Owners of solar plants in dry, dusty regions lose output to dust and have little water or labour for cleaning. They need a robot that dry-cleans a whole row of modules by itself, with a transfer carriage that takes it from row to row. We sell through dealers. Two of their people install each set and later replace its wearing parts on site with hand tools.

The modules stand upright in the row and are 1,734 mm long. Their frames are 35 mm deep, with a 12 mm lip 1.5 mm above the glass. They are tilted at 20°, their middle is 790 mm above the ground, and rows follow every 1,870 mm. The supports stop 100 mm short of the modules' edges. Two purlins, 600 mm either side of the middle, run 400 mm past the last module. The lane has 24 V, and the site gets six hours of full sun.

We are a sheet-metal and machine shop with a 2 m press brake. We can pay for six small moulds, none for a piece over 160 mm.

| Target | Value |
|---|---|
| Volume | 500 sets a year, two rows each |
| Making cost | at most €3,500 a set |
| Row | up to 600 m, out and back on one 1.5 h charge |
| Robot's drives | 24 V, 150 W together |
| Recharging | daily, nobody plugs it in |
| Cleaning | all the glass in one pass; no weight on the glass |
| Robot's mass | at most 50 kg |
| Robot's overhang past module edges | at most 170 mm |
| Lane beside the row | 900 mm wide |
| Steps between modules | 15 mm in height, 3 mm along the slope |
| Wind | 15 m/s at work, gusts of 40 m/s when parked |
| Climate | -20 to 50 °C, sand; electrics IP65 |
| Stop button or lost contact | halts the robot within 100 mm |

---

**What the row and the wind ask for**

1. **Speed.** 1,200 m in 1.5 h is 13.3 m/min. A 130 mm wheel at 3,000 / 90 = 33.3 rpm gives 13.6 m/min.

2. **Loads.** I allow 41 kg for the robot, an estimate from its pieces. On 20° it presses on the frames with 41 × 9.81 × cos 20° = 378 N, or 94 N a wheel, and pulls downhill with 138 N. A 40 m/s gust has 980 Pa. On about 0.41 m² of robot seen along the row, with a drag factor of 1.2, that makes 480 N. At 15 m/s it is 68 N.

**Spanning the module**

3. **A bridge, not a crawler.** A crawler would put its weight on the glass and need grip on dusty glass at 20°. So a bridge reaches from edge to edge, and the outer part of each tyre runs on the 12 mm frame lip.

4. **Two beams.** Two 30 × 60 slotted profiles, 1,760 mm long, join two heads. If only the lips of their top and bottom slots counted (73,000 mm⁴ a beam), 16 kg spread along them would bend them by 1.1 mm. The slots also take trays, covers, charging panel and cable clips without more drilling.

5. **A full-length brush.** A brush a third as long would need three passes, and the charge allows one. Six segments of 285 mm cover the 1,710 mm of visible glass. The bristles bend 3 mm on the glass and 4.5 mm on the frames. They touch over a 39 mm chord, so at 300 rpm and 227 mm/s four tuft rows give each spot about three strokes, as a tuft covers some 15 mm of its 17.5 mm pitch. Under 5.1 kg the 40 × 1.5 aluminium core sags about 1.6 mm, and slots at its bearings set the depth. The 60 W motor gives 1.6 N m, or 25 N at the bristle tips. Whether that suffices has to be tested.

**Keeping both ends abreast**

6. **One travel motor.** A motor at each end would cost a second gearbox and driver, and the bridge would skew whenever one slipped. One 90 W gearmotor in the upper head drives two shafts by belts, and 15 mm stainless tubes carry the torque to the lower wheels. With 3.6 N m in a tube it twists 1.2°, which is 1.4 mm at the tyre.

7. **Torque.** To climb a 15 mm step, two wheels with 94 N each need 2 × 94 × 0.0415 = 7.8 N m. About 14 N m arrives after the belts. At peak one belt pulls 436 N. I allow 500 N with pretension, 44.5 mm outside the outer bearing, which puts 67 MPa into the 15 mm stub axle.

8. **Heat.** Over 70 °C the aluminium bridge grows 0.7 mm more than the stainless shafts. The lower coupling sleeves slide 2 mm each way.

**Staying on the frames**

9. **Guide wheels.** Two at the upper edge carry the 138 N. Two at the lower edge stand 4 mm clear, enough for the 3 mm offset, and slots set them to the module.

10. **Hooks.** Four hooks reach 11 mm under the frames, 17 mm below them. On a 15 mm step the bridge tilts and lifts a hook 12.3 mm, so it still clears.

**Energy and stopping**

11. **Battery and panel.** 150 W for 1.5 h is 225 Wh. With brake, controller and modem a run takes 10.2 Ah at 24 V, 0.2 Ah more than a 10 Ah battery holds, so I take 12 Ah (288 Wh). Charging contacts on the carriage would collect sand. A 50 W panel on the bridge needs about five hours of full sun instead, while its cells are cool.

12. **Stopping.** Robot and carriage exchange radio heartbeats, and 0.3 s of silence opens the motor relay: 68 mm of travel plus 6 mm of braking. The travel motor's brake closes without power.

**From row to row**

13. **Rack and pinion.** The gust pushes carriage and robot along the track with about 570 N (0.48 m² × 980 × 1.2). Some 75 kg on steel wheels grips with perhaps 150 N, so driven wheels would slide. A self-locking worm on a 54 mm pinion holds 25 / 0.027 = 926 N. For driving, wind at 15 m/s (80 N), cable reel (30 N) and rolling (22 N) need 132 N, and 220 N is there.

14. **Claws.** A side gust of 480 N on the robot, 0.6 m above the track, tips with 288 N m, and on frame and cabinet with about 150 N m more. The weight resists with 230 N m. Claws under the track tubes take the rest, about 170 N on each of two.

15. **Dock.** Two hooks meet rubber buffers, and a spring bolt rated at 1,500 N shoots behind one of them. A sensor on a gantry confirms the robot, and another finds each row by a steel flag.

16. **Supply.** A spring reel lays the carriage's cable into a trough and takes it up again: 4.5 m for a stroke of 2,608 mm.

**Making 500 sets a year**

- Heads, trays, brackets and cabinet: laser-cut and folded sheet. Moulded heads 520 mm wide would break the mould limit.
- Carriage: sawn slotted profile with bought cast brackets, so no welding jig, and dealers can bolt it up.
- Track: welded steel sections, one per row, hot-dip galvanised, joined by splices inside the tubes.
- Stub axles, housings and sleeves: turned from bar. Long shafts: sawn from tube, their ends ground.
- Two wheel hubs, one wheel face and two tyres are moulded. That is five moulds, the largest for a 136 mm tyre.
- Bought: motors, belts, bearings, brush half shells, panel, battery, sensors, reel and locks. The same controller and mounting plate serve robot and cabinet.

**Assembly and service**

1. Weld each case to its end plate and coat it. Fit guide wheels, hooks, stub axles, wheels and motors.
2. Join the beams with the cross members and hang the trays with battery and control box under them.
3. Bolt on the upper head, lay in the brush, and bolt on the lower head.
4. Lay each long shaft in from the side, slide its sleeves out over the stubs and pin them.
5. Fit belts, plugs, covers and panel. The long cables run in clips along the beams, and every lead to the control box ends there in a keyed plug.
6. On site: anchor the track, set the carriage on it, fit the claws, run the robot on, fit the catch, and screw the return frame and the near magnet's bracket to the purlins.
7. Service: worn brush shells come off downward after their screws are out, while the core stays in its bearings. On the carriage, the second segment from each end comes off first; the others then slide along the core until they clear the rails and the tie below. Lowering a motor in its slots frees its belts.

**Check against the brief**

- Volume and moulds: moulds met, five of six; the shop's hours for 500 sets have to be worked out. The longest fold is about 1.63 m. The model shows one row's return frame and the magnet bracket for its near end; every set is packed with two of each, one for each row.
- Cost: not costed, which has to be done before release. The single travel motor, folded heads, slotted profile and shared controller serve it.
- Two people with hand tools: the heaviest lift is the robot, about 21 kg each; installation and service are to be tried on site.
- 600 m out and back: 88 of 90 minutes. At full rating motors and brake draw 6.6 A × 1.5 h = 9.9 Ah. With 5 W for controller and modem it is 10.2 of 12 Ah, which leaves 1.8 Ah to hold the storm clamp open (see wind when parked); whether a charge lasts out and back is to be tested, in frost too.
- Drives: met, 24 V and 90 + 60 = 150 W.
- Recharging: missed in frost (see climate) and in heat. With cool cells it takes about five of six sun hours for 10.2 Ah, 5.8 for an emptied 12 Ah battery. At 50 °C the cells reach some 75 °C and give a fifth less; with 5% lost in the charger that makes 6.4 and 7.6 hours. The panel must grow to about 65 W; to be tested with dust on it. Controller and modem sleep while robot and carriage are parked, until the controller's clock wakes them, since their 5 W over the other 22.5 hours would cost 2.3 sun hours more.
- Cleaning: missed beside high steps. While the robot straddles a step, the brush rises by half of it, so at more than 6 mm it leaves the glass over up to 200 mm of the lower module. The brush must sit lower and get longer bristles, to bend them 3 + 7.5 = 10.5 mm on level glass. How they then pass the carriage's side rail, on which they'd bend 12 mm along their whole length at once while the brush stands still, has to be worked out; whether 60 W still turn the brush on level glass and on the upper module, where they'd bend 18 mm, has to be tested. Elsewhere the brush spans all 1,710 mm; its effect in one pass, and that the tyres stay off the glass, are to be tested.
- Mass: about 41 kg estimated, to be weighed.
- Overhang: met, 148 mm at the upper head's antenna.
- Lane: met, about 800 mm with the cabinet's door shut.
- Steps: clearances met by calculation, 12.3 of 17 mm at the hooks and 3 of 4 mm at the guide wheels; the tyres' grip on a dusty 15 mm edge is to be tested.
- Wind at work: met by calculation on level frames, 68 N against about 190 N of grip. Missed on a 15 mm step, where climbing leaves only some 50 N: with the brush's drag the tyres need a friction of 0.65, not 0.5, so a grippier rubber has to be found and tested.
- Wind when parked: the worm's 926 N exceeds the gust's 570 N, and also the 720 N or so that arise if the lower head doesn't shelter the cabinet behind it; catch and hook are to be tested. On a row the target is missed: a stranded robot is held only by its tyres and could be pushed along in a storm. Their 190 N can't hold a 480 N gust, so it needs a spring-closed clamp on the module frames, whose strength has to be worked out.
- Climate: the shafts' growth is covered. Bought electrics outside box and cabinet are rated IP65 or better; box and cabinet are to be tested. The battery must not be charged below 0 °C, so daily recharging is missed in frost. It needs insulation and a heater fed by the panel, to keep it above that while it charges; whether six sun hours cover both heat and charge is still to be calculated. Whether it may be charged at 50 °C has to be settled with its maker. The heads are drained guards, not sealed boxes.
- Stopping: 74 mm by calculation, which leaves 26 mm, or 0.11 s, for the delays of relay and brake; to be tested.
- Known weak spot: the row's open end has no mechanical stop. Two sensors and the motor's pulse count guard it. If they fail, 41 kg drop off the row, so it needs a stop that only a carriage standing there opens. How it opens, and its strength against a robot at full speed, have to be worked out.

**Before release**

The deeper brush, the grippier tyres, the storm clamp, the stop at the row's open end, the larger panel, and the battery's insulation and heater aren't in the model that follows. All six hold up its release.

design.py (build123d, millimetres) builds the pieces and their assembly, and ends with product, the parts list, where each made piece names the folder of its shop programs. Its other words: bodies: what moves as one, the first standing still; joins: how the copies of a body hold; joints: a tree, each at 0 in the pose drawn; after: joints that move first; holds_by: the pair that keeps a setting, or hand, or load; stops: copies that meet at the end of a range; couples: gears, screws, belts and cables; cables: drawn only; order: each copy with the way it comes from, and how far; show: about six seconds of the product at work; stands: false if it is held, hung or bolted down; mounted: what a wall, door or bench holds; yearly: how many are made in a year; spec: the ratings, loads, sizes and flows of such a product; drives: what moves each axis; tools: tool points with their payload. Part 1 of 5:

FILE: design.py
"""Row-mounted dry cleaning robot for solar modules, parked on its transfer carriage.

The robot's own frame: X along the row, Y up the slope, Z = 0 on top of the module frame.
A head's frame: the same, with Y = 0 on the inner face of its end plate and +Y outward.
"""

from collections import defaultdict
from functools import cache
from math import acos, atan2, cos, degrees, pi, radians, sin, sqrt, tan

from build123d import *


# Slotted profile, 30 series with 8 mm slots
CELL = 30
SLOT_W, SLOT_LIP, SLOT_ROOM, SLOT_DEPTH, SLOT_WEB = 8.2, 2, 16.5, 9.2, 2
CORE_D, CORNER_HOLE_D, CORNER_HOLE_AT, PROFILE_R = 6.8, 4.2, 11.6, 2
CLEAR = {3: 3.4, 4: 4.5, 5: 5.5, 6: 6.6, 8: 9}  # ISO 273 clearance holes
CLINCH_HOLE = {3: 4.2, 5: 6.4, 6: 8.7}
TAPPING_PILOT = 3.3  # for 4.2 tapping screws

# Heads and covers
TILT, RAIL_HEIGHT = 20, 790
SPAN = 1760  # between the end plates
HEAD_W, HEAD_L, HEAD_H, HEAD_BOTTOM = 520, 120, 215, 5
TOP = HEAD_BOTTOM + HEAD_H
COVER_T, CASE_T, PLATE_T = 1.5, 2, 6
DECK = TOP - COVER_T  # top of beams, plates and cases
UPPER_NECK, LOWER_NECK = 528, 246
SKIRT = 30  # depth of the neck's skirts
SKIRT_SCREW = 24  # from each end of a neck
CASE_FLANGE, CASE_RELIEF = 24, 5
WEEP, WEEP_X = (20, 8), (-238, -136, 0, 136, 238)  # at the upper head's low corner, on both sides of each guide bracket
COVER_SCREW_X, TOP_SCREW_Y, END_SCREW_Z = 248.5, 12, (18, 185)
BUTTON_Y, BUTTON_Z, BUTTON_HOLE = 62, (60, 115, 160), 22.5  # stop, main switch, start
ANTENNA_AT, ANTENNA_HOLE = (150, 170), 12.5
PLATE_PORTS = ((85, 195), (85, 168))
WHIP_AT, WHIP_L, WHIP_BASE, WHIP_COIL = (-200, 185), 156, 24, (83, 101)
SEAL_L, SEAL_W, SEAL_T, SEAL_GAP = HEAD_W - 2 * CASE_FLANGE, 6, 3, 2  # foam in the cover's two long seams

# Bridge
BEAM_X = 140
NECK_W = 2 * BEAM_X + CELL + 2 * COVER_T
UPPER_SLOT, LOWER_SLOT = DECK - CELL / 2, DECK - 1.5 * CELL
BEAM_BOTTOM = DECK - 2 * CELL
CROSS_L = 2 * BEAM_X - CELL
CROSS_Y = (-589, -100, 200)
END_TAP = 20
CLIP_Y, WHIP_CLIP_Y = (-740, -520, -30, 130), (-680, -830)  # on the left beam and on the right one
WHIP_TIES = (-70, -5, 80)  # round the lowest cross member
DOWEL_D, DOWEL_L = 4, 16
DOWEL_AT = [(s * (BEAM_X + CORNER_HOLE_AT), LOWER_SLOT - CORNER_HOLE_AT) for s in (-1, 1)]  # into the beams' corner holes

# Charging panel
PANEL_W, PANEL_L, PANEL_H, PANEL_Y, PANEL_LIP = 312, 924, 30, -142, 11
PANEL_ROWS, PANEL_BUSBARS, PANEL_GROOVES = 16, (8, 40, 72, 104, 136), (-8, -22)
CLAMP_L, CLAMP_X, CLAMP_REACH, CLAMP_SHELF, CLAMP_SCREW, CLAMP_DRAW = 40, 136, 26, 16, 14, 0.3
JUNCTION_Y = 340  # from the panel's middle

# Wheels
WHEEL_D, WHEEL_W, WHEEL_Y, SHAFT_X = 130, 30, -28, 187.5
AXLE_Z = WHEEL_D / 2
RIM_D, FACE_D, FACE_T, FACE_PLAY, FACE_HOLE, HUB_WALL, HUB_RIBS = 106, 100, 2.5, 0.8, 35, 3, 10
SPOKES, TREADS, TREAD_W, TREAD_DEPTH, TYRE_R = 5, 30, 4, 2.5, 3
DRAFT = 1

# Wheel shafts
SHAFT_D, SHAFT_WALL, SLIP, BEARING_SEAT = 15, 2, 0.05, 15.01  # the seat is k5
SLEEVE_D, SLEEVE_L, SLEEVE_Y, SLEEVE_BORE, SLEEVE_PINS, PIN_D = 30, 45, -92.5, 15.03, 23, 5
SLEEVE_FLOAT, PIN_SLOT = 2, 5.2  # the lower sleeves take up tolerance and the shafts' growth against the beams
LONG_SHAFT_L = SPAN + 2 * (SLEEVE_Y - SLEEVE_FLOAT)
SHAFT_END_D, SHAFT_END_L = 14.9, 50  # ground, so that a sleeve slides right back onto the long shaft
STUB_FROM, STUB_TO, SHOULDER_D = SLEEVE_Y + 0.5, 83, 20
WHEEL_BEARING, GUIDE_BEARING = (15, 32, 9), (12, 28, 8)  # 6002 and 6001: bore, outside, width
PILOT_D, PILOT_DEPTH, SHOULDER_HOLE = 38, 3, 22
SPACER_L, SPACER_BORE, SPACER_D, END_PLAY = 12, 15.1, 20, 0.2
BEARING_FROM = PLATE_T - PILOT_DEPTH
BEARING_TO = BEARING_FROM + 2 * WHEEL_BEARING[2] + SPACER_L
HOUSING_D, HOUSING_L, HOUSING_LIP, HOUSING_FLANGE, HOUSING_FLANGE_T, HOUSING_PCD = 40, 30, 27, 64, 10, 52
GUIDE_CLIP = (9, 18.5, 1.1)  # DIN 6799: groove, outside, thickness
KEY_L, KEY_SEAT = 22, {15: (5, 3, 2.3), 12: (4, 2.5, 1.8)}  # DIN 6885 by shaft: width, depth in shaft, depth in hub

# Belt drives, HTD 5M
BELT_PITCH, BELT_W, BELT_BACK, PULLEY_TEETH = 5, 15, 1.7, 30
PULLEY_D, PULLEY_FLANGE, PULLEY_HUB, PULLEY_RIM, PULLEY_FACE, PULLEY_Y = 46.6, 52, 36, 1.5, 16, 46
PULLEY_L = 3 * PULLEY_RIM + 2 * PULLEY_FACE
PULLEY_MID = PULLEY_Y + PULLEY_L / 2
BELT_OFF = (PULLEY_RIM + PULLEY_FACE) / 2  # a belt's middle from the pulley's middle
TRAVEL_CENTRES, BRUSH_CENTRES = ((length - PULLEY_TEETH * BELT_PITCH) / 2 for length in (585, 375))
MOTOR_D, MOTOR_PILOT, MOTOR_PCD, MOTOR_SHAFT, MOTOR_SHAFT_L, MOTOR_Y = 57, 32, 45, 12, 44, 37
TRAVEL_MOTOR, BRUSH_MOTOR, MOTOR_NOSE = (72, 115), (50, 72), 8  # lengths of gearbox and motor, the first with its brake
MOUNT_T, MOUNT_INSIDE, MOUNT_W, MOUNT_H, MOUNT_SCREWS, MOUNT_Z = 3, 72, 134, 70, (110, 36), 171
MOTOR_ADJUST, BRUSH_ADJUST = 16, 10
DUST_PAD, DUST_PAD_DROP, DUST_PAD_HOLE = (84, 88, 5), 4, 54

# Brush
BRUSH_D, BRUSH_Z, BRUSH_SEGMENTS, SEGMENT_L, SEGMENT_HUB, TUFT_ROWS, TUFTS = 130, 60.5, 6, 285, 64, 4, 16  # the glass bends the bristles by 3, a frame by 4.5
TUFT_ROOT, TUFT_TIP, TUFT_EDGE, TUFT_TWIST = 6, 16, 4.5, 70  # a row winds by this angle along a segment
SHELL_LAND, SHELL_RELIEF = 220, 0.5  # it bears in the middle; its ends clear the core's pins
SHELL_GAP, SHELL_SCREWS, SHELL_SEAT, SHELL_POCKET = 1, 140, 23, (8, 7.3)  # the pockets take an M4 head and, across flats, its nut
CORE_TUBE, CORE_WALL, CORE_L, CORE_PIN, SHELL_TURN = 40, 1.5, 1720, 25, 45
PLUG_L, PLUG_RIM, JOURNAL_LEAD = 50, 3, 1.5
JOURNAL_FROM = (CORE_L - SPAN) / 2 - PLUG_L
FLANGE_HOLES, FLANGE_L, FLANGE_W, FLANGE_EAR = 53, 67, 42, 6.5  # KFL002 flange bearing
CUP_SQUARE = 6.4  # the neck of a DIN 603 M6 bolt
TRAVEL_MOTOR_Z = AXLE_Z + sqrt(TRAVEL_CENTRES**2 - SHAFT_X**2)
BRUSH_MOTOR_Z = BRUSH_Z + BRUSH_CENTRES

# Guide wheels and hooks
RAIL_Y = SPAN / 2 + WHEEL_Y
MODULE_L = 2 * RAIL_Y + CELL
GUIDE_D = 136
GUIDE_Y, GUIDE_GAP, GUIDE_Z = WHEEL_Y + CELL / 2 + GUIDE_D / 2, 4, -18
GUIDE_ADJUST, GUIDE_PRESS = 12, 0.1
GUIDE_SHOULDER, GUIDE_STEP, GUIDE_TIP, GUIDE_TAP, GUIDE_FLATS = 22, 16, 10, 14, (10, 6)
GUIDE_SPACER = (12.2, GUIDE_STEP, WHEEL_W - 2 * GUIDE_BEARING[2])
STEEL_T, BRACKET_W, BRACKET_L, BRACKET_TOP, BRACKET_SCREWS, BRACKET_SCREW_Z = 3, 70, 76, 32, 44, 23
HOOK_X, HOOK_W, HOOK_TOP, HOOK_BOTTOM, HOOK_LIP, HOOK_SHELF = 96, 48, 50, -55, 24, 46  # 17 under a 35 frame: it passes steps of 20
HOOK_SCREWS, HOOK_SCREW_Z, HOOK_ADJUST = 28, 24, 10
RAMP_DEPTH, RAMP_ANGLE = 11, 25  # the lip's corner that pushes the dock's catch back
SENSOR_D, SENSOR_L, SENSOR_GAP, SENSOR_HOLE = 18, 62, 16, 18.5
MAGNET = (40, 8, 7)

# Battery and control box
TRAY_T, TRAY_L, TRAY_W, TRAY_Z, TRAY_SCREW_Y, TRAY_NUTS = 2, 280, 240, 136, 110, (206, 120)
BOX_Y, BATTERY_Y = 500, -330
BATTERY, PAD_T, PAD_FREE, HOLD_T, HOLD_TAB, HOLD_W, HOLD_PLAY = (180, 150, 70), 3, 4, 1.5, 25, 226, 0.5
BOX, BOX_WALL, BOX_END, LID_H, LID_SCREWS = (190, 260, 58), 3, 6, 12, (172, 242)
PORTS = {  # the sockets in the box: across, at which end, and their kind
    "buttons": (-68, -1, "Signal"), "switch": (-44, -1, "Power"), "brush": (-20, -1, "Motor"), "battery": (12, -1, "Power"), "whip": (36, -1, "Coax"), "panel": (60, -1, "Power"),
    "left sensor": (-44, 1, "Signal"), "travel": (-20, 1, "Motor"), "right sensor": (12, 1, "Signal"), "antenna": (60, 1, "Coax"),
}
PORT_Z, PORT_BACK, PORT_NOSE, PORT_THREAD, PORT_TAIL = 44, 8, 12, 7, 42
BOX_VENT_X = -68  # a membrane vent in the box's upper end, in line with the sockets
BOX_HOLES = [(x, end) for x, end, _ in PORTS.values()] + [(BOX_VENT_X, 1)]
BATTERY_PLUG = (-62, 40, 16)  # across, height, length
CHASSIS, CHASSIS_Z, CHASSIS_SCREWS, BOSS_TAP = (160, 228, 2), 11, (144, 90), 7
BOARD, BOARD_SCREWS, STANDOFF_L = (150, 76, 1.6), (140, 66), 10
BOARD_HOLES = [(k * BOARD_SCREWS[0] / 2, s * BOARD_SCREWS[1] / 2) for k in (-1, 0, 1) for s in (-1, 1)]
DRIVER, SMALL_UNIT, UNIT_EAR, UNIT_Y, DRIVER_X, SMALL_X = (70, 50, 24), (56, 50, 24), 7, 79, -36, 44
SOCKETS = {  # the middle of each connector on the controller
    "charger": (55, -31), "battery": (20, -31), "switch": (-12, -31), "brush supply": (-38, -31), "travel supply": (-55, -31),
    "buttons": (-60, 5), "heartbeat": (-47, 7), "left sensor": (-56, 31), "travel control": (-32, 31), "brush control": (-32, 14), "right sensor": (20, 31), "modem": (46, 31),
}

# Transfer carriage
DOCK_X, DOCK_W = 32.5, 605
TIE_L = DOCK_W - CELL
RUN_RAIL_L, LEVEL_L, LEVEL_FROM, LEVEL_Z = 710, 1405, -800, 365
TIE_Y = (-235, 270, 470)
POST_Y = {"Front post": -785, "Left front post": -750, "Middle post": 50, "Rear post": 590}  # the left front post stands back from the hooks' way
STOP_POST_L, STOP_POST_Y = 140, (-570, 660)
GANTRY_L, GANTRY_Y, ARM_L, MAST_L = 258, 810, 250, 75
DROP_X, DROP_L = 268, 268  # the row sensor's post hangs under the middle tie, and clears the sleepers
CORNER, GUSSET, ANGLE_W, ANGLE_T, ANGLE_SLOT = (30, (18,)), (60, (20, 45)), 28, 4, 6  # legs and screw places of the cast brackets
ANGLE_WEB, GUSSET_TIP = 2.5, 8
KNEE_T, KNEE_R, KNEE_DROP = 3, 12, 60
KNEES = {"Front knee": (26, 86), "Left front knee": (-11, 49), "Rear knee": (-40, -140)}  # their screws along the sloping rail
CAR_AXLE_Y, CAR_AXLE_Z, CAR_AXLE_L = (-592, 370), 315, 637
ROLLER_D, ROLLER_L, ROLLER_FLANGE, ROLLER_FLANGE_T, ROLLER_SCREW, ROLLER_GAP = 54, 30, 66, 3, 17, 0.5
HANGER_T, HANGER_W, HANGER_BELOW, HANGER_EDGE = 10, {"Front hanger": 120, "Rear hanger": 100}, 25, 15
ROLLER_BEARING, ROLLER_PRESS, ROLLER_LIP, SUPPORT_WASHER = (20, 42, 12), 0.02, 36, (28, 2)  # two 6004 in a front wheel, and a DIN 988 washer
STUD_D, STUD_PLAY, STUD_HOLE, STUD_HEAD, STUD_NUT = ROLLER_BEARING[0], 0.02, 20.5, (28, 4), (30, 18)  # the nut is an ISO 4032 M20
STUD_THREAD, STUD_END, STUD_TIP_D, STUD_FLATS = (22, 50), 58, 16, 13  # from the hanger's outer face
STUD_FLANGE, STUD_BOSS, FLANGE_BORE = (64, 8), (36, 18), 20.1
CLAW, CLAW_WALL, CLAW_L, CLAW_GAP, CLAW_SCREWS, CLAW_SCREW_DROP = 30, 4, 60, 1.5, 36, 18
GEAR_MODULE, GEAR_ANGLE, GEAR_W, GEAR_PLAY, PINION_HUB, PINION_L, PINION_GAP = 2, 20, 20, 0.3, 40, 35, 2
PINION_TEETH = ROLLER_D // GEAR_MODULE  # its pitch circle is the wheels' tread
CATCH_BODY, CATCH_BOLT, CATCH_Z, CATCH_STROKE, CATCH_SCREWS, CATCH_PLAY = (30, 60, 42), (8, 30), -46, 15, 50, 3
BUFFER_D, BUFFER_L, BUFFER_OUT, BUFFER_Z, HOME_STOP = 20, 15, 23, -54, 1
BUFFER_T, BUFFER_FOOT, BUFFER_NECK, BUFFER_EAR, BUFFER_SCREWS = 4, 64, 28, 24, (28, 52)
AERIAL_X = -40  # the cabinet's aerial
AERIAL_T, AERIAL_W, AERIAL_SCREWS, AERIAL_UNDER, AERIAL_Y, AERIAL_Z, AERIAL_EDGE = 3, 40, 20, -78, 1045, 90, 16  # its bracket
AERIAL_BASE, AERIAL_L, LEAD_D = (24, 18), 170, 4.5
REEL_D, REEL_CORE, REEL_W, REEL_FLANGE, REEL_SPRING, REEL_AXLE, REEL_Z = 180, 110, 32, 2, 30, 20, 170
REEL_ARM_X, REEL_ARM_W, REEL_ARM_T, REEL_FOOT, REEL_SCREWS, REEL_GLAND = 21, 50, 4, 76, (32, 64), 18
SUPPLY_D, REEL_TURNS, REEL_LAYERS = 7, 4, 2  # the cable on the reel when the carriage is parked

# Control cabinet: it hangs behind the rear posts
CABINET_W, CABINET_D, CABINET_H, CABINET_T, CABINET_Z = DOCK_W + CELL, 270, 430, 1.5, 385
LUG_W, LUG_L, LUG_T, LUG_SCREW = 24, 90, 3, 20  # the screws lie so far above the roof and below the floor
DOOR_W, DOOR_H, DOOR_D, DOOR_X, DOOR_LAP, DOOR_SWING, OPENING_R = 500, 400, 10, -30, 36, 120, 10
GASKET_IN, GASKET_W, GASKET_T, GASKET_R = 21, 12, 14, 5  # the shut door squeezes it to 8.5
HINGE_PITCH, HINGE_L, HINGE_T, HINGE_KNUCKLE, HINGE_PIN, HINGE_PLAY = 280, 50, 4, 10, 5, 0.2
HINGE_OUT, HINGE_RISE, HINGE_SCREW_X, HINGE_SCREWS, HINGE_EDGE = 8, 3, (-16, 22), 30, 10  # its axis lies beside and above the door's edge
LOCK_IN, LOCK_L, LOCK_TURN, LOCK_LUG, LOCK_SQUARE, CAM_L, CAM_W, CAM_T = 55, 18, 90, 4, 8, 45, 19, 3
LOCK_PITCH = 230  # both cams pull near the frame's stiff corners, and clear the opening when turned
CAM_LAND, CAM_RAMP = 8, (12, 6)  # the ramp is higher than the gasket's squeeze
CABINET_BUTTON_X, CABINET_BUTTON_Z = 268, {"Stop button": 350, "Start button": 280, "Main switch": 210}
CHASSIS_SPACER, SPACER_HOLE = 10, 7.1  # clinched M4 standoffs
CABINET_GLANDS = {"aerial": AERIAL_X - DOCK_X, "catch": -35, "motor": 100, "row sensor": 145, "supply": 190, "robot sensor": 240}
GLAND_Y, GLAND_L, GLAND_HOLE, VENT_X = 90, 25, 16.2, -200
GLAND_SEAL, GLAND_SEAT = (16, 21, 1.5), 1.2  # a rubber washer, free and squeezed

# Track: one welded section for each row, spliced end to end
TUBE, TUBE_WALL, TRACK_GAUGE, TRACK_L, TRACK_FROM, SECTIONS = 40, 2, 625, 1870, -950, 2
TRACK_Z, TRACK_TO = CAR_AXLE_Z - ROLLER_D / 2, TRACK_FROM + SECTIONS * TRACK_L
UPRIGHT, UPRIGHT_WALL, UPRIGHT_IN, UPRIGHT_L, VENT_D, VENT_IN = 30, 3, 15, 268, 10, 20
BAR, BAR_L, BAR_IN = 30, 660, 15
STRIP_W, STRIP_NARROW, STRIP_WIDE_L, STRIP_T, STRIP_IN, STRIP_HOLES = 50, 34, 146, 2, 10, (20, 14)
CRANK_AT, CRANK_ANGLE, CRANK_RISE = 32, 30, 9
TROUGH_H, TROUGH_RELIEF, TROUGH_TAIL, TROUGH_DRAIN = 20, 4, 70, 8
INLET, INLET_Y, INLET_SCREWS, INLET_EAR, INLET_GLAND, INLET_PORT_Z = (36, 34, 30), 115, (25, 44), (11, 3), (16, 20, 9), 17  # under the crossbar
SPLICE, SPLICE_WALL, SPLICE_L, SPLICE_SCREW, SPLICE_DROP = 35, 3, 220, 80, 8
FOOT, FOOT_Y, ANCHOR_HOLE = (60, 50, 6), (350, 1600), 12  # for the site's M10 anchors
FLAG_L, FLAG_GAP = 40, 4
GEAR_RACK_TEETH, GEAR_RACK_FIRST, GEAR_RACK_SCREWS, GEAR_RACK_DROP, GEAR_RACK_PILOT = 442, -65, 5, 10, 4.5  # the first gap is counted from the pinion's
ROW_Y = 408  # the carriage's way to the first row
STATIONS = (0, *[ROW_Y + k * TRACK_L for k in range(SECTIONS)])

# The module that is cleaned
MODULE_W, MODULE_H, MODULE_LIP, MODULE_X, MODULE_CELLS, GLASS_Z = 1040, 35, 12, -950, (6, 10), -1.5
GLASS_T, RIBBON_T, CELLS_T = 3.2, 0.2, 0.8
CELLS_Z = GLASS_Z - GLASS_T - RIBBON_T
ROW_START, ROW_END = -380, MODULE_X - MODULE_W / 2 - 70  # between these the brush turns; it runs right off the last module

# Return frame past the row's last module
RETURN_L, RETURN_GAP, RETURN_TIE_IN, PURLIN_Y, PURLIN_T, FAR_STOP = 395, 5, 35, 600, 4, -1610
RETURN_TO = MODULE_X - MODULE_W / 2 - RETURN_GAP
RETURN_TIES = (RETURN_TO - RETURN_L + CELL / 2, RETURN_TO - RETURN_TIE_IN)
HOME_MARK, WAIT_MARK, FAR_MARK = 66, -750, -1680  # the magnets that the end sensors pass over
MARK_T, MARK_W, MARK_REACH, MARK_RISE, MARK_SHELF, MARK_SCREWS = 3, 40, 254, 48, 24, 20

X, Y, Z = Vector(1, 0, 0), Vector(0, 1, 0), Vector(0, 0, 1)
SIDES = (-1, 1)
ON_FLOOR = (Align.CENTER, Align.CENTER, Align.MIN)


# ---------------------------------------------------------------- sketches that several pieces share

def turned(*points):
    """Half of the section of a round piece, from (diameter, z) corners."""
    with BuildSketch(Plane.XZ) as half:
        Polygon(*[(d / 2, z) for d, z in points], align=None)
    return half.sketch


def ring(bore, outside, z0, z1):
    return turned((bore, z0), (outside, z0), (outside, z1), (bore, z1))


def folded(plane, t, *corners):
    """The section of sheet t thick that is bent at an inside radius of t, from the corners of its middle line."""
    with BuildSketch(plane) as section:
        with BuildLine():
            FilletPolyline(*corners, radius=1.5 * t)
        trace(line_width=t)
    return section.sketch


def rounded(plane, radius, *corners):
    with BuildSketch(plane) as shape:
        Polygon(*corners, align=None)
        fillet(shape.vertices(), radius)
    return shape.sketch


def front(y=0):
    """A sketch plane with X to the right and Z up, which looks toward -Y."""
    return Plane.XZ.offset(-y)


def grid(across, along):
    return [(i * across / 2, j * along / 2) for i in SIDES for j in SIDES]


def bolt_circle(diameter):
    return grid(diameter / sqrt(2), diameter / sqrt(2))


def key_slot(shaft, z):
    """The floor of a DIN 6885 keyway on the +X side of a shaft."""
    width, depth, _ = KEY_SEAT[shaft]
    with BuildSketch(Plane.YZ.offset(shaft / 2 - depth)) as slot:
        with Locations((0, z)):
            SlotOverall(KEY_L, width, rotation=90)
    return slot.sketch


def keyed_bore(shaft, play=0):
    """A bore with a DIN 6885 keyway on its +X side."""
    width, _, depth = KEY_SEAT[shaft]
    with BuildSketch() as bore:
        Circle((shaft + play) / 2)
        Rectangle(shaft / 2 + depth, width + play, align=(Align.MIN, Align.CENTER))
    return bore.sketch


def cross_hole(z, diameter=PIN_D):
    with BuildSketch(Plane.YZ) as hole:
        with Locations((0, z)):
            Circle(diameter / 2)
    return hole.sketch


def screw_hole(z, diameter):
    """A radial hole toward -Y, a quarter turn from the keyway."""
    with BuildSketch(Plane.XZ) as hole:
        with Locations((0, z)):
            Circle(diameter / 2)
    return hole.sketch


@cache
def profile_section(cells=1):
    """30 x 30 or 30 x 60 slotted profile, its long side along Y."""
    face, floor, web = CELL / 2, CELL / 2 - SLOT_DEPTH, SLOT_WEB / sqrt(2)
    half = [(face, SLOT_W / 2), (face - SLOT_LIP, SLOT_W / 2), (face - SLOT_LIP, SLOT_ROOM / 2), (SLOT_ROOM / 2 + web, SLOT_ROOM / 2), (floor, floor - web)]
    slot = half + [(u, -v) for u, v in reversed(half)]
    reach = (cells - 1) * face
    with BuildSketch() as section:
        RectangleRounded(CELL, cells * CELL, PROFILE_R)
        with Locations(*[Location((0, y), turn) for y in {-reach, reach} for turn in (0, 180)], Location((0, reach), 90), Location((0, -reach), -90)):
            Polygon(*slot, align=None, mode=Mode.SUBTRACT)
        with Locations(*[(0, y) for y in {-reach, reach}]):
            Circle(CORE_D / 2, mode=Mode.SUBTRACT)
        with GridLocations(2 * CORNER_HOLE_AT, 2 * (CORNER_HOLE_AT + reach), 2, 2):
            Circle(CORNER_HOLE_D / 2, mode=Mode.SUBTRACT)
        if cells == 2:
            waist = face - SLOT_ROOM / 2 - SLOT_LIP
            quarter = [(face - SLOT_LIP, waist), (face - waist - web, waist), (floor - web, SLOT_DEPTH)]
            upper = quarter + [(-u, v) for u, v in reversed(quarter)]
            Polygon(*upper, *[(-u, -v) for u, v in upper], align=None, mode=Mode.SUBTRACT)
    return section.sketch


# ---------------------------------------------------------------- bridge

def make_beam():
    with BuildPart() as beam:
        extrude(profile_section(2), SPAN)
        with Locations(Plane.XY.offset(SPAN), Plane.XY.reverse()):
            with GridLocations(0, CELL, 1, 2):
                Hole(4, END_TAP + 2)  # M8 for the end plates
        with BuildSketch(Plane.YZ):
            with Locations(*[(-CELL / 2, SPAN / 2 - y) for y in CROSS_Y]):  # for the key
                Circle(SLOT_W / 2)
        extrude(amount=CELL, both=True, mode=Mode.SUBTRACT)
    return beam.part


def make_cross_member():
    with BuildPart() as member:
        extrude(profile_section(), CROSS_L)
        with Locations(Plane.XY.offset(CROSS_L), Plane.XY.reverse()):
            Hole(4, END_TAP + 2)  # M8
    return member.part


def make_tray():
    """Hangs under both beams; one carries the battery, the other the control box"""
    wall, low, high, edge = (TRAY_W - TRAY_T) / 2, -TRAY_T / 2, BEAM_BOTTOM - TRAY_Z - TRAY_T / 2, BEAM_X + CELL / 2
    with BuildPart() as tray:
        extrude(folded(front(), TRAY_T, (-edge, high), (-wall, high), (-wall, low), (wall, low), (wall, high), (edge, high)), TRAY_L / 2, both=True)
        with Locations(*grid(2 * BEAM_X, 2 * TRAY_SCREW_Y)):
            Hole(CLEAR[6] / 2)
        with Locations(*grid(*TRAY_NUTS)):
            Hole(CLINCH_HOLE[5] / 2)
    return tray.part


def make_battery_clamp():
    """A hood that presses the battery down through a foam pad, with a tab over each end"""
    t = HOLD_T
    side, end, high = (BATTERY[0] + t) / 2 + HOLD_PLAY, (BATTERY[1] + t) / 2 + HOLD_PLAY, BATTERY[2] + PAD_T + t / 2
    with BuildPart() as clamp:
        extrude(folded(front(), t, (-HOLD_W / 2, t / 2), (-side, t / 2), (-side, high), (side, high), (side, t / 2), (HOLD_W / 2, t / 2)), BATTERY[1] / 2 - 2 * t, both=True)
        extrude(folded(Plane.YZ, t, (-end, high + t / 2 - HOLD_TAB), (-end, high), (end, high), (end, high + t / 2 - HOLD_TAB)), BATTERY[0] / 4, both=True)
        with Locations(*grid(*TRAY_NUTS)):
            Hole(CLEAR[5] / 2)
    return clamp.part


# ---------------------------------------------------------------- heads

HOOK_NUTS = [s * HOOK_X + k * HOOK_SCREWS / 2 for s in SIDES for k in SIDES]


def plate_outline():
    """The end plate as cut, seen from the bridge; the bearing seats are milled, the dowels' holes reamed and the sockets' holes tapped after."""
    with BuildSketch() as plate:
        with Locations((0, HEAD_BOTTOM)):
            Rectangle(HEAD_W, DECK - HEAD_BOTTOM, align=(Align.CENTER, Align.MIN))
        with Locations((0, DECK)):  # room for the cover's seal
            Rectangle(SEAL_L, 2 * SEAL_GAP, mode=Mode.SUBTRACT)
        with Locations((0, MOUNT_Z)):
            SlotCenterToCenter(MOTOR_ADJUST, MOTOR_D + 3, rotation=90, mode=Mode.SUBTRACT)
            with Locations(*grid(*MOUNT_SCREWS)):
                Circle(CLINCH_HOLE[6] / 2, mode=Mode.SUBTRACT)
        with Locations((0, BRUSH_Z)):  # slots set the bristles' reach
            SlotCenterToCenter(BRUSH_ADJUST, SHAFT_D + 2, rotation=90, mode=Mode.SUBTRACT)
            with GridLocations(FLANGE_HOLES, 0, 2, 1):
                SlotCenterToCenter(BRUSH_ADJUST + CUP_SQUARE, CLEAR[6], rotation=90, mode=Mode.SUBTRACT)
        with Locations(*[(s * BEAM_X, z) for s in SIDES for z in (LOWER_SLOT, UPPER_SLOT)]):
            Circle(CLEAR[8] / 2, mode=Mode.SUBTRACT)
        with Locations(*[(x, HOOK_SCREW_Z) for x in HOOK_NUTS]):
            Circle(CLINCH_HOLE[6] / 2, mode=Mode.SUBTRACT)
        with GridLocations(2 * SHAFT_X, 0, 2, 1):
            with Locations(*[(x, AXLE_Z + z) for x, z in bolt_circle(HOUSING_PCD)], *[(s * BRACKET_SCREWS / 2, BRACKET_SCREW_Z) for s in SIDES]):
                Circle(CLEAR[6] / 2, mode=Mode.SUBTRACT)
    return plate.sketch


def make_end_plate():
    with BuildPart() as plate:
        extrude(front(PLATE_T) * plate_outline(), PLATE_T)
        with Locations(*[Plane((s * SHAFT_X, PLATE_T, AXLE_Z), X, Y) for s in SIDES]):
            CounterBoreHole(SHOULDER_HOLE / 2, PILOT_D / 2, PILOT_DEPTH)
        with Locations(*[Plane((x, PLATE_T, z), X, Y) for x, z in PLATE_PORTS]):
            Hole(8)  # M16 x 1.5
        with Locations(*[Plane((x, PLATE_T, z), X, Y) for x, z in DOWEL_AT]):
            Hole(DOWEL_D / 2)
    return plate.part


def weeps():
    """Notches in the edge of the floor that is welded to the end plate."""
    with BuildSketch() as notches:
        with Locations(*[(x, PLATE_T) for x in WEEP_X]):
            RectangleRounded(WEEP[0], 2 * WEEP[1], 3)
    return notches.sketch


def case(buttons):
    """Floor and side walls of a head, with the flanges that the cover is screwed to. The bend reliefs at the top are welded shut"""
    t = CASE_T
    side, inner, end = (HEAD_W - t) / 2, HEAD_W / 2 - CASE_FLANGE, HEAD_L - COVER_T
    low, high, bend = HEAD_BOTTOM + t / 2, DECK - t / 2, end - 2 * t
    with BuildPart() as shell:
        extrude(folded(front(bend), t, (-inner, high), (-side, high), (-side, low), (side, low), (side, high), (inner, high)), bend - PLATE_T)
        with Locations((0, bend, HEAD_BOTTOM)):
            Box(HEAD_W - 2 * CASE_RELIEF - 2 * t, 2 * t, t, align=(Align.CENTER, Align.MIN, Align.MIN))
        with Locations((0, end, low)):  # room for the cover's seal
            Box(SEAL_L, 2 * SEAL_GAP, t, mode=Mode.SUBTRACT)
        for s in SIDES:
            extrude(folded(Plane.XY.offset(HEAD_BOTTOM + CASE_RELIEF), t, (s * side, bend - t), (s * side, end - t / 2), (s * inner, end - t / 2)), DECK - HEAD_BOTTOM - 2 * CASE_RELIEF, dir=Z)
        with Locations(*[(s * COVER_SCREW_X, TOP_SCREW_Y, DECK) for s in SIDES], *[Plane((s * COVER_SCREW_X, end, z), X, Y) for s in SIDES for z in END_SCREW_Z]):
            Hole(CLINCH_HOLE[5] / 2, t)
        with BuildSketch(Plane.XY.offset(HEAD_BOTTOM)):
            with Locations(*[(s * SHAFT_X, GUIDE_Y + GUIDE_GAP / 2) for s in SIDES]):
                SlotCenterToCenter(GUIDE_ADJUST, CLEAR[8], rotation=90)
        extrude(amount=t, mode=Mode.SUBTRACT)
        if buttons:
            with Locations(*[Plane((HEAD_W / 2, BUTTON_Y, z), Y, X) for z in BUTTON_Z]):
                Hole(BUTTON_HOLE / 2, t)
    return shell.part


def make_upper_case():
    """On the slope its floor falls toward the end plate; the weeps there drain it, beyond the module's top edge."""
    with BuildPart() as shell:
        add(case(buttons=False))
        extrude(Pos(0, 0, HEAD_BOTTOM) * weeps(), CASE_T, mode=Mode.SUBTRACT)
    return shell.part


def make_lower_case():
    """Its floor falls toward the outer end, where the bend reliefs drain it."""
    return case(buttons=True)


def skirt_screws(neck):
    return (-SKIRT_SCREW, SKIRT_SCREW - neck)


def cover(neck, antenna):
    """The T-shaped top, folded down over the end of the head and along both beams."""
    t = COVER_T
    high, side = TOP - t / 2, (NECK_W - t) / 2
    with BuildPart() as lid:
        extrude(folded(Plane.YZ, t, (0, high), (HEAD_L - t / 2, high), (HEAD_L - t / 2, HEAD_BOTTOM)), HEAD_W / 2, both=True)
        extrude(folded(front(-t), t, (-side, TOP - SKIRT), (-side, high), (side, high), (side, TOP - SKIRT)), neck - t)
        with Locations((0, -t / 2, high)):  # bend reliefs at the root of the neck
            Box(NECK_W - 5 * t, t, t)
        with Locations(*[(s * COVER_SCREW_X, TOP_SCREW_Y, TOP) for s in SIDES], *[Plane((s * COVER_SCREW_X, HEAD_L, z), X, Y) for s in SIDES for z in END_SCREW_Z],
                       *[Plane((s * NECK_W / 2, y, UPPER_SLOT), Y, X * s) for s in SIDES for y in skirt_screws(neck)]):
            Hole(CLEAR[5] / 2, t)
        if antenna:
            with Locations(Plane((ANTENNA_AT[0], HEAD_L, ANTENNA_AT[1]), X, Y)):
                Hole(ANTENNA_HOLE / 2, t)
    return lid.part


def make_upper_cover():
    return cover(UPPER_NECK, antenna=True)


def make_lower_cover():
    return cover(LOWER_NECK, antenna=False)


def make_motor_bracket():
    """A hat on the end plate; sliding it up in its slots tensions the belts, and down frees them"""
    t = MOUNT_T
    side, low, high = (MOUNT_INSIDE + t) / 2, t / 2, MOTOR_Y - PLATE_T + t / 2
    with BuildPart() as hat:
        extrude(folded(front(), t, (-MOUNT_W / 2, low), (-side, low), (-side, high), (side, high), (side, low), (MOUNT_W / 2, low)), MOUNT_H / 2, both=True)
        with BuildSketch():
            Circle(MOTOR_PILOT / 2 + 0.15)
            with Locations(*bolt_circle(MOTOR_PCD)):
                Circle(CLEAR[5] / 2)
            with Locations(*grid(*MOUNT_SCREWS)):
                SlotCenterToCenter(MOTOR_ADJUST, CLEAR[6], rotation=90)
        extrude(amount=high + t, mode=Mode.SUBTRACT)
    return hat.part


def make_dust_pad():
    """Hugs the gearbox and shuts the motor's slot in the end plate against sand and fingers"""
    with BuildPart() as pad:
        with BuildSketch():
            with Locations((0, -DUST_PAD_DROP)):
                RectangleRounded(*DUST_PAD[:2], 6)
            Circle(DUST_PAD_HOLE / 2, mode=Mode.SUBTRACT)
        extrude(amount=DUST_PAD[2])
    return pad.part


def make_guide_bracket():
    """An angle in the corner of plate and floor; its slot sets the guide wheel to the module's length"""
    t, floor = STEEL_T, HEAD_BOTTOM + CASE_T
    with BuildPart() as angle:
        extrude(folded(Plane.YZ, t, (t / 2, BRACKET_TOP - floor), (t / 2, t / 2), (BRACKET_L, t / 2)), BRACKET_W / 2, both=True)
        with BuildSketch():
            with Locations((0, GUIDE_Y + GUIDE_GAP / 2 - PLATE_T)):
                SlotCenterToCenter(GUIDE_ADJUST, CLEAR[8], rotation=90)
        extrude(amount=t, mode=Mode.SUBTRACT)
        with Locations(*[Plane((s * BRACKET_SCREWS / 2, t, BRACKET_SCREW_Z - floor), X, Y) for s in SIDES]):
            Hole(CLEAR[6] / 2, t)
    return angle.part


def hook_ramp():
    """What is cut off the lip's homeward corner, with the lip's edge along Y = 0."""
    half, run = HOOK_W / 2, RAMP_DEPTH / tan(radians(RAMP_ANGLE))
    with BuildSketch() as corner:
        Polygon((half - run, 0), (half, 0), (half, RAMP_DEPTH), align=None)
    return corner.sketch


def make_hook():
    """Its lip reaches under the module frame against wind, and slots set it to the frame's depth; its shelf takes an M18 end sensor"""
    t = STEEL_T
    with BuildPart() as hook:
        extrude(folded(Plane.YZ, t, (-HOOK_SHELF, HOOK_TOP - t / 2), (-t / 2, HOOK_TOP - t / 2), (-t / 2, HOOK_BOTTOM + t / 2), (-HOOK_LIP, HOOK_BOTTOM + t / 2)), HOOK_W / 2, both=True)
        extrude(Pos(0, -HOOK_LIP, HOOK_BOTTOM) * hook_ramp(), t, dir=Z, mode=Mode.SUBTRACT)
        with Locations((0, WHEEL_Y, HOOK_TOP)):
            Hole(SENSOR_HOLE / 2, t)
        with BuildSketch(front()):
            with Locations(*[(s * HOOK_SCREWS / 2, HOOK_SCREW_Z) for s in SIDES]):
                SlotCenterToCenter(HOOK_ADJUST, CLEAR[6], rotation=90)
        extrude(amount=t, mode=Mode.SUBTRACT)
    return hook.part


# ---------------------------------------------------------------- wheels and shafts

def lean(depth):
    """What draft takes off a diameter over this depth."""
    return 2 * depth * tan(radians(DRAFT))


def hub(boss):
    """Rim, web, ribs and a solid boss; the wheel's face is on the +Z side."""
    half, w = WHEEL_W / 2, HUB_WALL
    inside = RIM_D - 2 * w - 1
    with BuildPart() as body:
        revolve(turned((0, -half), (boss - lean(half), -half), (boss, 0), (inside, 0), (inside + lean(half), -half), (RIM_D - lean(half), -half), (RIM_D, 0), (RIM_D - lean(half), half),
                       (FACE_D, half), (FACE_D - lean(half - w), w), (boss, w), (boss - lean(half - w), half), (0, half)))
        fillet([edge for edge in body.edges().filter_by(GeomType.CIRCLE).filter_by_position(Axis.Z, 0, w) if edge.radius < RIM_D / 2 - 1], 0.8)
        with BuildSketch():  # ribs behind the web
            with PolarLocations((boss + inside) / 4, HUB_RIBS, 180 / HUB_RIBS):
                Rectangle((inside - boss) / 2 + 3, 2.2)
        extrude(amount=-(half - 4), taper=DRAFT)
    return body.part


def keyed_hub():
    """The running hub before its bore."""
    width, _, depth = KEY_SEAT[SHAFT_D]
    with BuildPart() as body:
        add(hub(SHAFT_D + 2 * HUB_WALL))
        with BuildSketch():  # wall round the keyway
            Rectangle(SHAFT_D / 2 + depth + HUB_WALL, width + 2 * HUB_WALL, align=(Align.MIN, Align.CENTER))
        extrude(amount=WHEEL_W / 2, both=True, taper=DRAFT)
    return body.part


def make_running_hub():
    with BuildPart() as body:
        add(keyed_hub())
        extrude(keyed_bore(SHAFT_D, SLEEVE_BORE - SHAFT_D), WHEEL_W, both=True, mode=Mode.SUBTRACT)
    return body.part


GUIDE_BOSS, GUIDE_HUB_BORE, GUIDE_HUB_SHOULDER = 33.5, 25, (GUIDE_SPACER[2] - END_PLAY) / 2


def make_guide_hub():
    """A 6001 bearing is pressed into a bored seat from each side; the shoulder between them keeps the wheel on."""
    seat, half, shoulder = GUIDE_BEARING[1] - GUIDE_PRESS, WHEEL_W / 2, GUIDE_HUB_SHOULDER
    with BuildPart() as body:
        add(hub(GUIDE_BOSS))
        revolve(turned((0, -half), (seat + 1, -half), (seat, 0.5 - half), (seat, -shoulder), (GUIDE_HUB_BORE + lean(shoulder), -shoulder), (GUIDE_HUB_BORE, 0),
                       (GUIDE_HUB_BORE + lean(shoulder), shoulder), (seat, shoulder), (seat, half - 0.5), (seat + 1, half), (0, half)), mode=Mode.SUBTRACT)
    return body.part


def make_wheel_face():
    """Five twin spokes, on a skirt that is bonded to the hub's web."""
    half, d, foot = WHEEL_W / 2, FACE_D - FACE_PLAY, HUB_WALL
    inside, draft = d - 2 * FACE_T, lean(half - FACE_T - foot)
    with BuildPart() as face:
        revolve(turned((FACE_HOLE, half), (FACE_HOLE, half - FACE_T), (inside, half - FACE_T), (inside + draft, foot), (d - draft - 1.6, foot), (d - draft, foot + 0.8), (d, half - FACE_T), (d, half)))
        with BuildSketch(Plane.XY.offset(half)):
            with PolarLocations(0, SPOKES):
                add(rounded(Plane.XY, 2, (22, -3), (43, -12), (45.5, 0), (43, 12), (22, 3)))
            with PolarLocations(0, SPOKES, 180 / SPOKES):
                add(rounded(Plane.XY, 1, (21, -1.8), (40, -2.6), (42, -6.5), (45, -6.5), (45, 6.5), (42, 6.5), (40, 2.6), (21, 1.8)))
        extrude(amount=-FACE_T, mode=Mode.SUBTRACT)
    return face.part


def tyre(diameter):
    half = WHEEL_W / 2
    with BuildPart() as rubber:
        revolve(turned((RIM_D - lean(half), -half), (diameter, -half), (diameter, half), (RIM_D - lean(half), half), (RIM_D, 0)))
        fillet(rubber.edges().filter_by(GeomType.CIRCLE).group_by(Edge.radius)[-1], TYRE_R)
        for s in SIDES:  # two rows of blocks, half a pitch apart
            with BuildSketch(Plane.XY.offset(s * half)):
                with PolarLocations(diameter / 2, TREADS, (s + 1) * 90 / TREADS):
                    Rectangle(2 * TREAD_DEPTH, TREAD_W)
            extrude(amount=-s * half, mode=Mode.SUBTRACT)
    return rubber.part


def make_tyre():
    return tyre(WHEEL_D)


def make_guide_tyre():
    return tyre(GUIDE_D)


def make_stub_axle():
    """Z as the head's Y. Two 6002 bearings sit on the full diameter behind the shoulder."""
    slip, hub_to = SHAFT_D - SLIP, WHEEL_Y + WHEEL_W / 2
    with BuildPart() as axle:
        revolve(turned((0, STUB_FROM), (slip - 1, STUB_FROM), (slip, STUB_FROM + 0.5), (slip, hub_to),
                       (SHOULDER_D, hub_to), (SHOULDER_D, BEARING_FROM), (BEARING_SEAT, BEARING_FROM), (BEARING_SEAT, BEARING_TO - 0.5), (slip, BEARING_TO), (slip, STUB_TO - 0.5), (slip - 1, STUB_TO), (0, STUB_TO)))
        for z in (WHEEL_Y, PULLEY_MID):
            extrude(key_slot(SHAFT_D, z), SHAFT_D / 2, mode=Mode.SUBTRACT)
        extrude(cross_hole(SLEEVE_Y + SLEEVE_PINS / 2), SHAFT_D, both=True, mode=Mode.SUBTRACT)
    return axle.part


def make_bearing_housing():
    """Its spigot centres it in the end plate, which shuts the two 6002 bearings in"""
    seat, spigot, floor = WHEEL_BEARING[1], 0.2 - PILOT_DEPTH, BEARING_TO - PLATE_T + END_PLAY
    with BuildPart() as housing:
        revolve(turned((seat + 1, spigot), (PILOT_D - SLIP - 1, spigot), (PILOT_D - SLIP, spigot + 0.5), (PILOT_D - SLIP, 0), (HOUSING_FLANGE, 0), (HOUSING_FLANGE, HOUSING_FLANGE_T), (HOUSING_D, HOUSING_FLANGE_T),
                       (HOUSING_D, HOUSING_L - 1), (HOUSING_D - 2, HOUSING_L), (HOUSING_LIP, HOUSING_L), (HOUSING_LIP, floor), (seat, floor), (seat, spigot + 0.5)))
        with Locations(*bolt_circle(HOUSING_PCD)):
            Hole(3)  # M6
    return housing.part

def make_bearing_spacer():
    """Stands between the inner rings, so that no press force goes through the balls"""
    with BuildPart() as spacer:
        revolve(ring(SPACER_BORE, SPACER_D, 0, SPACER_L))
    return spacer.part


def make_sleeve():
    half = SLEEVE_L / 2
    with BuildPart() as sleeve:
        revolve(ring(SLEEVE_BORE, SLEEVE_D, -half, half))
        chamfer(sleeve.edges().filter_by(GeomType.CIRCLE), 0.5)
        for s in SIDES:  # spring pins
            extrude(cross_hole(s * SLEEVE_PINS / 2), SLEEVE_D, both=True, mode=Mode.SUBTRACT)
    return sleeve.part


def make_sliding_sleeve():
    with BuildPart() as sleeve:
        add(make_sleeve())
        with BuildSketch(Plane.YZ):  # the long shaft's pin slides here
            with Locations((0, -SLEEVE_PINS / 2)):
                SlotCenterToCenter(2 * SLEEVE_FLOAT, PIN_SLOT, rotation=90)
        extrude(amount=SLEEVE_D, both=True, mode=Mode.SUBTRACT)
    return sleeve.part


LONG_SHAFT_PIN = SPAN / 2 + SLEEVE_Y - SLEEVE_PINS / 2
SHAFT_END = [(SHAFT_END_D, LONG_SHAFT_L / 2 - SHAFT_END_L), (SHAFT_END_D, LONG_SHAFT_L / 2 - 1), (SHAFT_END_D - 0.8, LONG_SHAFT_L / 2)]


def make_long_shaft():
    half, bore = LONG_SHAFT_L / 2, SHAFT_D - 2 * SHAFT_WALL
    end = [(SHAFT_D, half - SHAFT_END_L), *SHAFT_END, (bore, half)]
    with BuildPart() as shaft:
        revolve(turned(*[(d, -z) for d, z in reversed(end)], *end))
        for s in SIDES:
            extrude(cross_hole(s * LONG_SHAFT_PIN), SHAFT_D, both=True, mode=Mode.SUBTRACT)
    return shaft.part


GUIDE_SEAT = HEAD_BOTTOM - GUIDE_Z - WHEEL_W / 2  # from the head's floor down to the upper bearing


def make_guide_pin():
    """Z points down from the head's floor. Two 6001 bearings slide on it, behind an E-clip"""
    d, groove = GUIDE_BEARING[0] - 0.02, GUIDE_SEAT + WHEEL_W + END_PLAY
    back = groove + GUIDE_CLIP[2] + 0.05
    with BuildPart() as pin:
        revolve(turned((0, 0), (GUIDE_SHOULDER, 0), (GUIDE_SHOULDER, GUIDE_SEAT - 1.5), (GUIDE_STEP, GUIDE_SEAT - 1.5), (GUIDE_STEP, GUIDE_SEAT), (d, GUIDE_SEAT), (d, groove), (GUIDE_CLIP[0], groove),
                       (GUIDE_CLIP[0], back), (d, back), (d, groove + GUIDE_TIP - 0.5), (d - 1, groove + GUIDE_TIP), (0, groove + GUIDE_TIP)))
        revolve(turned((0, 0), (8, 0), (8, GUIDE_TAP), (6.8, GUIDE_TAP), (6.8, GUIDE_TAP + 3), (0, GUIDE_TAP + 5)), mode=Mode.SUBTRACT)  # M8
        with Locations(*[(0, s * (GUIDE_FLATS[0] + d) / 2, groove + GUIDE_TIP) for s in SIDES]):  # flats for a spanner
            Box(d, d, 2 * GUIDE_FLATS[1], mode=Mode.SUBTRACT)
    return pin.part


def make_guide_spacer():
    """Stands between the inner rings"""
    with BuildPart() as spacer:
        revolve(ring(*GUIDE_SPACER[:2], 0, GUIDE_SPACER[2]))
    return spacer.part


# ---------------------------------------------------------------- brush

SEGMENT_AT = [(k - (BRUSH_SEGMENTS - 1) / 2) * SEGMENT_L for k in range(BRUSH_SEGMENTS)]
SHELL_HOLES = [z + s * SHELL_SCREWS / 2 for z in SEGMENT_AT for s in SIDES]
TUFT_STEP = (SEGMENT_L - 2 * TUFT_EDGE) / (TUFT_ROWS * TUFTS - 1)  # from one tuft's lane on the glass to the next


def make_brush_core():
    with BuildPart() as core:
        revolve(ring(CORE_TUBE - 2 * CORE_WALL, CORE_TUBE, -CORE_L / 2, CORE_L / 2))
        for s in SIDES:
            extrude(cross_hole(s * (CORE_L / 2 - CORE_PIN)), CORE_TUBE, both=True, mode=Mode.SUBTRACT)
        for z in SHELL_HOLES:
            extrude(Rot(0, 0, SHELL_TURN) * screw_hole(z, CLEAR[4]), CORE_TUBE, both=True, mode=Mode.SUBTRACT)
    return core.part


def make_brush_plug():
    """Bonded into the core, as the journal is into it, while both journals lie in V-blocks."""
    d = CORE_TUBE - 2 * CORE_WALL - 0.2
    with BuildPart() as plug:
        revolve(turned((SHAFT_D, -PLUG_L), (d - 2, -PLUG_L), (d, 1 - PLUG_L), (d, 0), (CORE_TUBE, 0), (CORE_TUBE, PLUG_RIM), (SHAFT_D, PLUG_RIM)))
        extrude(cross_hole(-CORE_PIN), CORE_TUBE, both=True, mode=Mode.SUBTRACT)
    return plug.part


def make_brush_journal():
    """Z as the head's Y."""
    with BuildPart() as journal:
        revolve(ring(0, SHAFT_D - SLIP, JOURNAL_FROM, STUB_TO))
        chamfer(journal.edges().filter_by(GeomType.CIRCLE).sort_by(Axis.Z)[0], 0.5)
        chamfer(journal.edges().filter_by(GeomType.CIRCLE).sort_by(Axis.Z)[-1], JOURNAL_LEAD)
        extrude(key_slot(SHAFT_D, PULLEY_MID), SHAFT_D / 2, mode=Mode.SUBTRACT)
        extrude(cross_hole(JOURNAL_FROM + PLUG_L - CORE_PIN), SHAFT_D, both=True, mode=Mode.SUBTRACT)
    return journal.part


def tuft(length):
    """A bundle of bristles that flares toward its tip, drawn solid and six-sided"""
    with BuildPart() as bundle:
        for z, d in ((0, TUFT_ROOT), (length, TUFT_TIP)):
            with BuildSketch(Plane.XY.offset(z)):
                RegularPolygon(d / 2, 6)
        loft(ruled=True)
    return bundle.part


def make_brush_segment():
    """A half shell with two helical rows. Its mate is turned end for end, which staggers the four rows by a quarter pitch each.
    Two screws draw the pair onto the core, so that worn shells are changed from below while the core stays in its bearings."""
    root, row_angle = SEGMENT_HUB / 2 - 2, 360 / TUFT_ROWS
    bundle = tuft(sqrt(BRUSH_D**2 - TUFT_TIP**2) / 2 - root)
    lanes = [(row, TUFT_EDGE - SEGMENT_L / 2 + (k * TUFT_ROWS + 2 * row) * TUFT_STEP) for row in range(TUFT_ROWS // 2) for k in range(TUFTS)]
    with BuildPart() as shell:
        revolve(ring(CORE_TUBE + 2 * SHELL_RELIEF, SEGMENT_HUB, -SEGMENT_L / 2, SEGMENT_L / 2))
        revolve(ring(CORE_TUBE, SEGMENT_HUB, -SHELL_LAND / 2, SHELL_LAND / 2))
        split(bisect_by=front(SHELL_GAP / 2), keep=Keep.BOTTOM)
        with Locations(*[Rot(0, 0, (row + 0.5) * row_angle + TUFT_TWIST * z / SEGMENT_L) * Pos(root, 0, z) * Rot(0, 90, 0) for row, z in lanes]):
            add(bundle)
        with BuildSketch(front(SHELL_SEAT)):
            with Locations((0, SHELL_SCREWS / 2)):
                Circle(SHELL_POCKET[0] / 2)
            with Locations((0, -SHELL_SCREWS / 2)):
                RegularPolygon(SHELL_POCKET[1] / 2, 6, major_radius=False)
        extrude(amount=SHELL_SEAT - SEGMENT_HUB / 2, mode=Mode.SUBTRACT)
        for s in SIDES:
            extrude(screw_hole(s * SHELL_SCREWS / 2, CLEAR[4]), -SHELL_SEAT, mode=Mode.SUBTRACT)
    return shell.part


# ---------------------------------------------------------------- control box

def unit_holes(x, end):
    wide = (DRIVER if x == DRIVER_X else SMALL_UNIT)[0]
    return [(x + s * (wide + UNIT_EAR) / 2, end * UNIT_Y) for s in SIDES]


UNIT_HOLES = [hole for x in (DRIVER_X, SMALL_X) for end in SIDES for hole in unit_holes(x, end)]


def make_mounting_plate():
    with BuildPart() as plate:
        with BuildSketch():
            RectangleRounded(*CHASSIS[:2], 5)
        extrude(amount=CHASSIS[2])
        with Locations(*grid(*CHASSIS_SCREWS)):
            Hole(CLEAR[4] / 2)
        with Locations(*BOARD_HOLES, *UNIT_HOLES):
            Hole(CLINCH_HOLE[3] / 2)  # clinched standoffs and nuts
    return plate.part


def make_controller():
    with BuildPart() as board:
        with BuildSketch():
            Rectangle(*BOARD[:2])
            with Locations(*BOARD_HOLES):
                Circle(1.6, mode=Mode.SUBTRACT)
        extrude(amount=BOARD[2])
    return board.part


# ---------------------------------------------------------------- transfer carriage and track

def under_slope(y, depth):
    """The height at y of a plane that lies this deep under the running rails' top."""
    return RAIL_HEIGHT + y * tan(radians(TILT)) - depth / cos(radians(TILT))


POST_L = {name: under_slope(y, CELL) - LEVEL_Z - CELL / 2 for name, y in POST_Y.items()}
RAIL_L = {"Running rail": RUN_RAIL_L, "Left side rail": MODULE_L - 2 * CELL, "Right side rail": MODULE_L, "Level rail": LEVEL_L, "Tie": TIE_L,
          "Stop post": STOP_POST_L, "Gantry post": GANTRY_L, "Gantry arm": ARM_L, "Sensor mast": MAST_L, "Sensor post": DROP_L, "Return rail": RETURN_L, "Return tie": MODULE_L - 2 * CELL}


def rail(name):
    with BuildPart() as length:
        extrude(profile_section(), RAIL_L[name])
    return length.part


def post(name):
    """Its top is sawn at the slope."""
    with BuildPart() as length:
        extrude(profile_section(), POST_L[name] + CELL)
        split(bisect_by=Plane(Location((0, 0, POST_L[name]), (TILT, 0, 0))), keep=Keep.BOTTOM)
    return length.part


def make_running_rail():
    return rail("Running rail")


def make_left_side_rail():
    return rail("Left side rail")


def make_right_side_rail():
    return rail("Right side rail")


def make_level_rail():
    with BuildPart() as length:
        add(rail("Level rail"))
        with Locations((0, 0, LEVEL_L)):
            Hole(4, END_TAP + 2)  # M8 for the cabinet
    return length.part


def make_tie():
    return rail("Tie")


def make_stop_post():
    return rail("Stop post")


def make_gantry_post():
    return rail("Gantry post")


def make_gantry_arm():
    with BuildPart() as arm:
        add(rail("Gantry arm"))
        extrude(screw_hole(CELL / 2, SLOT_W), CELL, both=True, mode=Mode.SUBTRACT)  # for the key of the mast's screw
    return arm.part


def make_sensor_mast():
    with BuildPart() as mast:
        add(rail("Sensor mast"))
        with Locations(Plane.XY.reverse()):
            Hole(4, END_TAP + 2)  # M8
    return mast.part


def make_sensor_post():
    return rail("Sensor post")


def make_return_rail():
    return rail("Return rail")


def make_return_tie():
    return rail("Return tie")


def make_front_post():
    return post("Front post")


def make_left_front_post():
    return post("Left front post")


def make_middle_post():
    return post("Middle post")


def make_rear_post():
    return post("Rear post")


def knee_holes(along, drop=KNEE_DROP):
    return [(a * cos(radians(TILT)), a * sin(radians(TILT))) for a in along] + [(0, -drop)]


def knee(along, drop=KNEE_DROP):
    """Joins a post to the sloping rail above it."""
    with BuildPart() as plate:
        with BuildSketch():
            Polygon(*sorted(knee_holes(along, drop), key=lambda p: atan2(p[1] + drop / 2, p[0] - sum(along) / 3)), align=None)
            offset(amount=KNEE_R)
            with Locations(*knee_holes(along, drop)):
                Circle(CLEAR[6] / 2, mode=Mode.SUBTRACT)
        extrude(amount=KNEE_T)
    return plate.part


def make_front_knee():
    return knee(KNEES["Front knee"])


def make_left_front_knee():
    return knee(KNEES["Left front knee"])


def make_rear_knee():
    return knee(KNEES["Rear knee"])


def buffer_ears():
    """Across and along: the end of a buffer bracket, with a hole for either side."""
    with BuildSketch() as ears:
        RectangleRounded(2 * BUFFER_OUT + BUFFER_EAR, BUFFER_EAR, 4)
        with GridLocations(2 * BUFFER_OUT, 0, 2, 1):
            Circle(CLEAR[6] / 2, mode=Mode.SUBTRACT)
    return ears.sketch


def make_buffer_bracket():
    """Hangs under a rail, below the guide wheels' way; X = 0 is the buffer's seat, Z = 0 the rail's underside"""
    t, low = BUFFER_T, BUFFER_Z + CELL
    with BuildPart() as bracket:
        extrude(folded(front(), t, (BUFFER_FOOT, -t / 2), (t / 2, -t / 2), (t / 2, low)), BUFFER_NECK / 2, both=True)
        extrude(Plane.YZ * Pos(0, low) * buffer_ears(), t, dir=X)
        with Locations(*[(x, 0, 0) for x in BUFFER_SCREWS]):
            Hole(CLEAR[6] / 2, t)
    return bracket.part


def make_mark_bracket():
    """Bolted under the row's upper purlin, Z = 0. Its shelf holds a magnet behind the first module's glass, with a pole toward the end sensors"""
    t = MARK_T
    rise, shelf = MARK_REACH - MARK_SHELF + t / 2, MARK_RISE - t / 2
    with BuildPart() as bracket:
        extrude(folded(Plane.YZ, t, (-MARK_W / 2, -t / 2), (rise, -t / 2), (rise, shelf), (MARK_REACH, shelf)), MARK_W / 2, both=True)
        with GridLocations(MARK_SCREWS, 0, 2, 1):
            Hole(CLEAR[6] / 2, t)
    return bracket.part


AERIAL_FROM, AERIAL_TOP = RAIL_Y - CELL / 2, 10 - CELL / 2


def make_aerial_bracket():
    """From the upper running rail's inner face, under hooks and guide wheels, and up behind the robot's head: the aerial stands clear above the modules' plane"""
    t = AERIAL_T
    near, low, far = AERIAL_FROM - t / 2, AERIAL_UNDER + t / 2, AERIAL_Y - t / 2
    with BuildPart() as bracket:
        extrude(folded(Plane.YZ, t, (near, AERIAL_TOP), (near, low), (far, low), (far, AERIAL_Z + AERIAL_EDGE)), AERIAL_W / 2, both=True)
        with Locations(*[Plane((s * AERIAL_SCREWS / 2, AERIAL_FROM, -CELL / 2), X, Y) for s in SIDES]):
            Hole(CLEAR[6] / 2, t)
        with Locations(Plane((0, AERIAL_Y, AERIAL_Z), X, Y)):
            Hole(ANTENNA_HOLE / 2, t)
    return bracket.part


OPENING = (DOOR_W - 2 * DOOR_LAP, DOOR_H - 2 * DOOR_LAP)
HINGE_X = DOOR_X - DOOR_W / 2 - HINGE_OUT
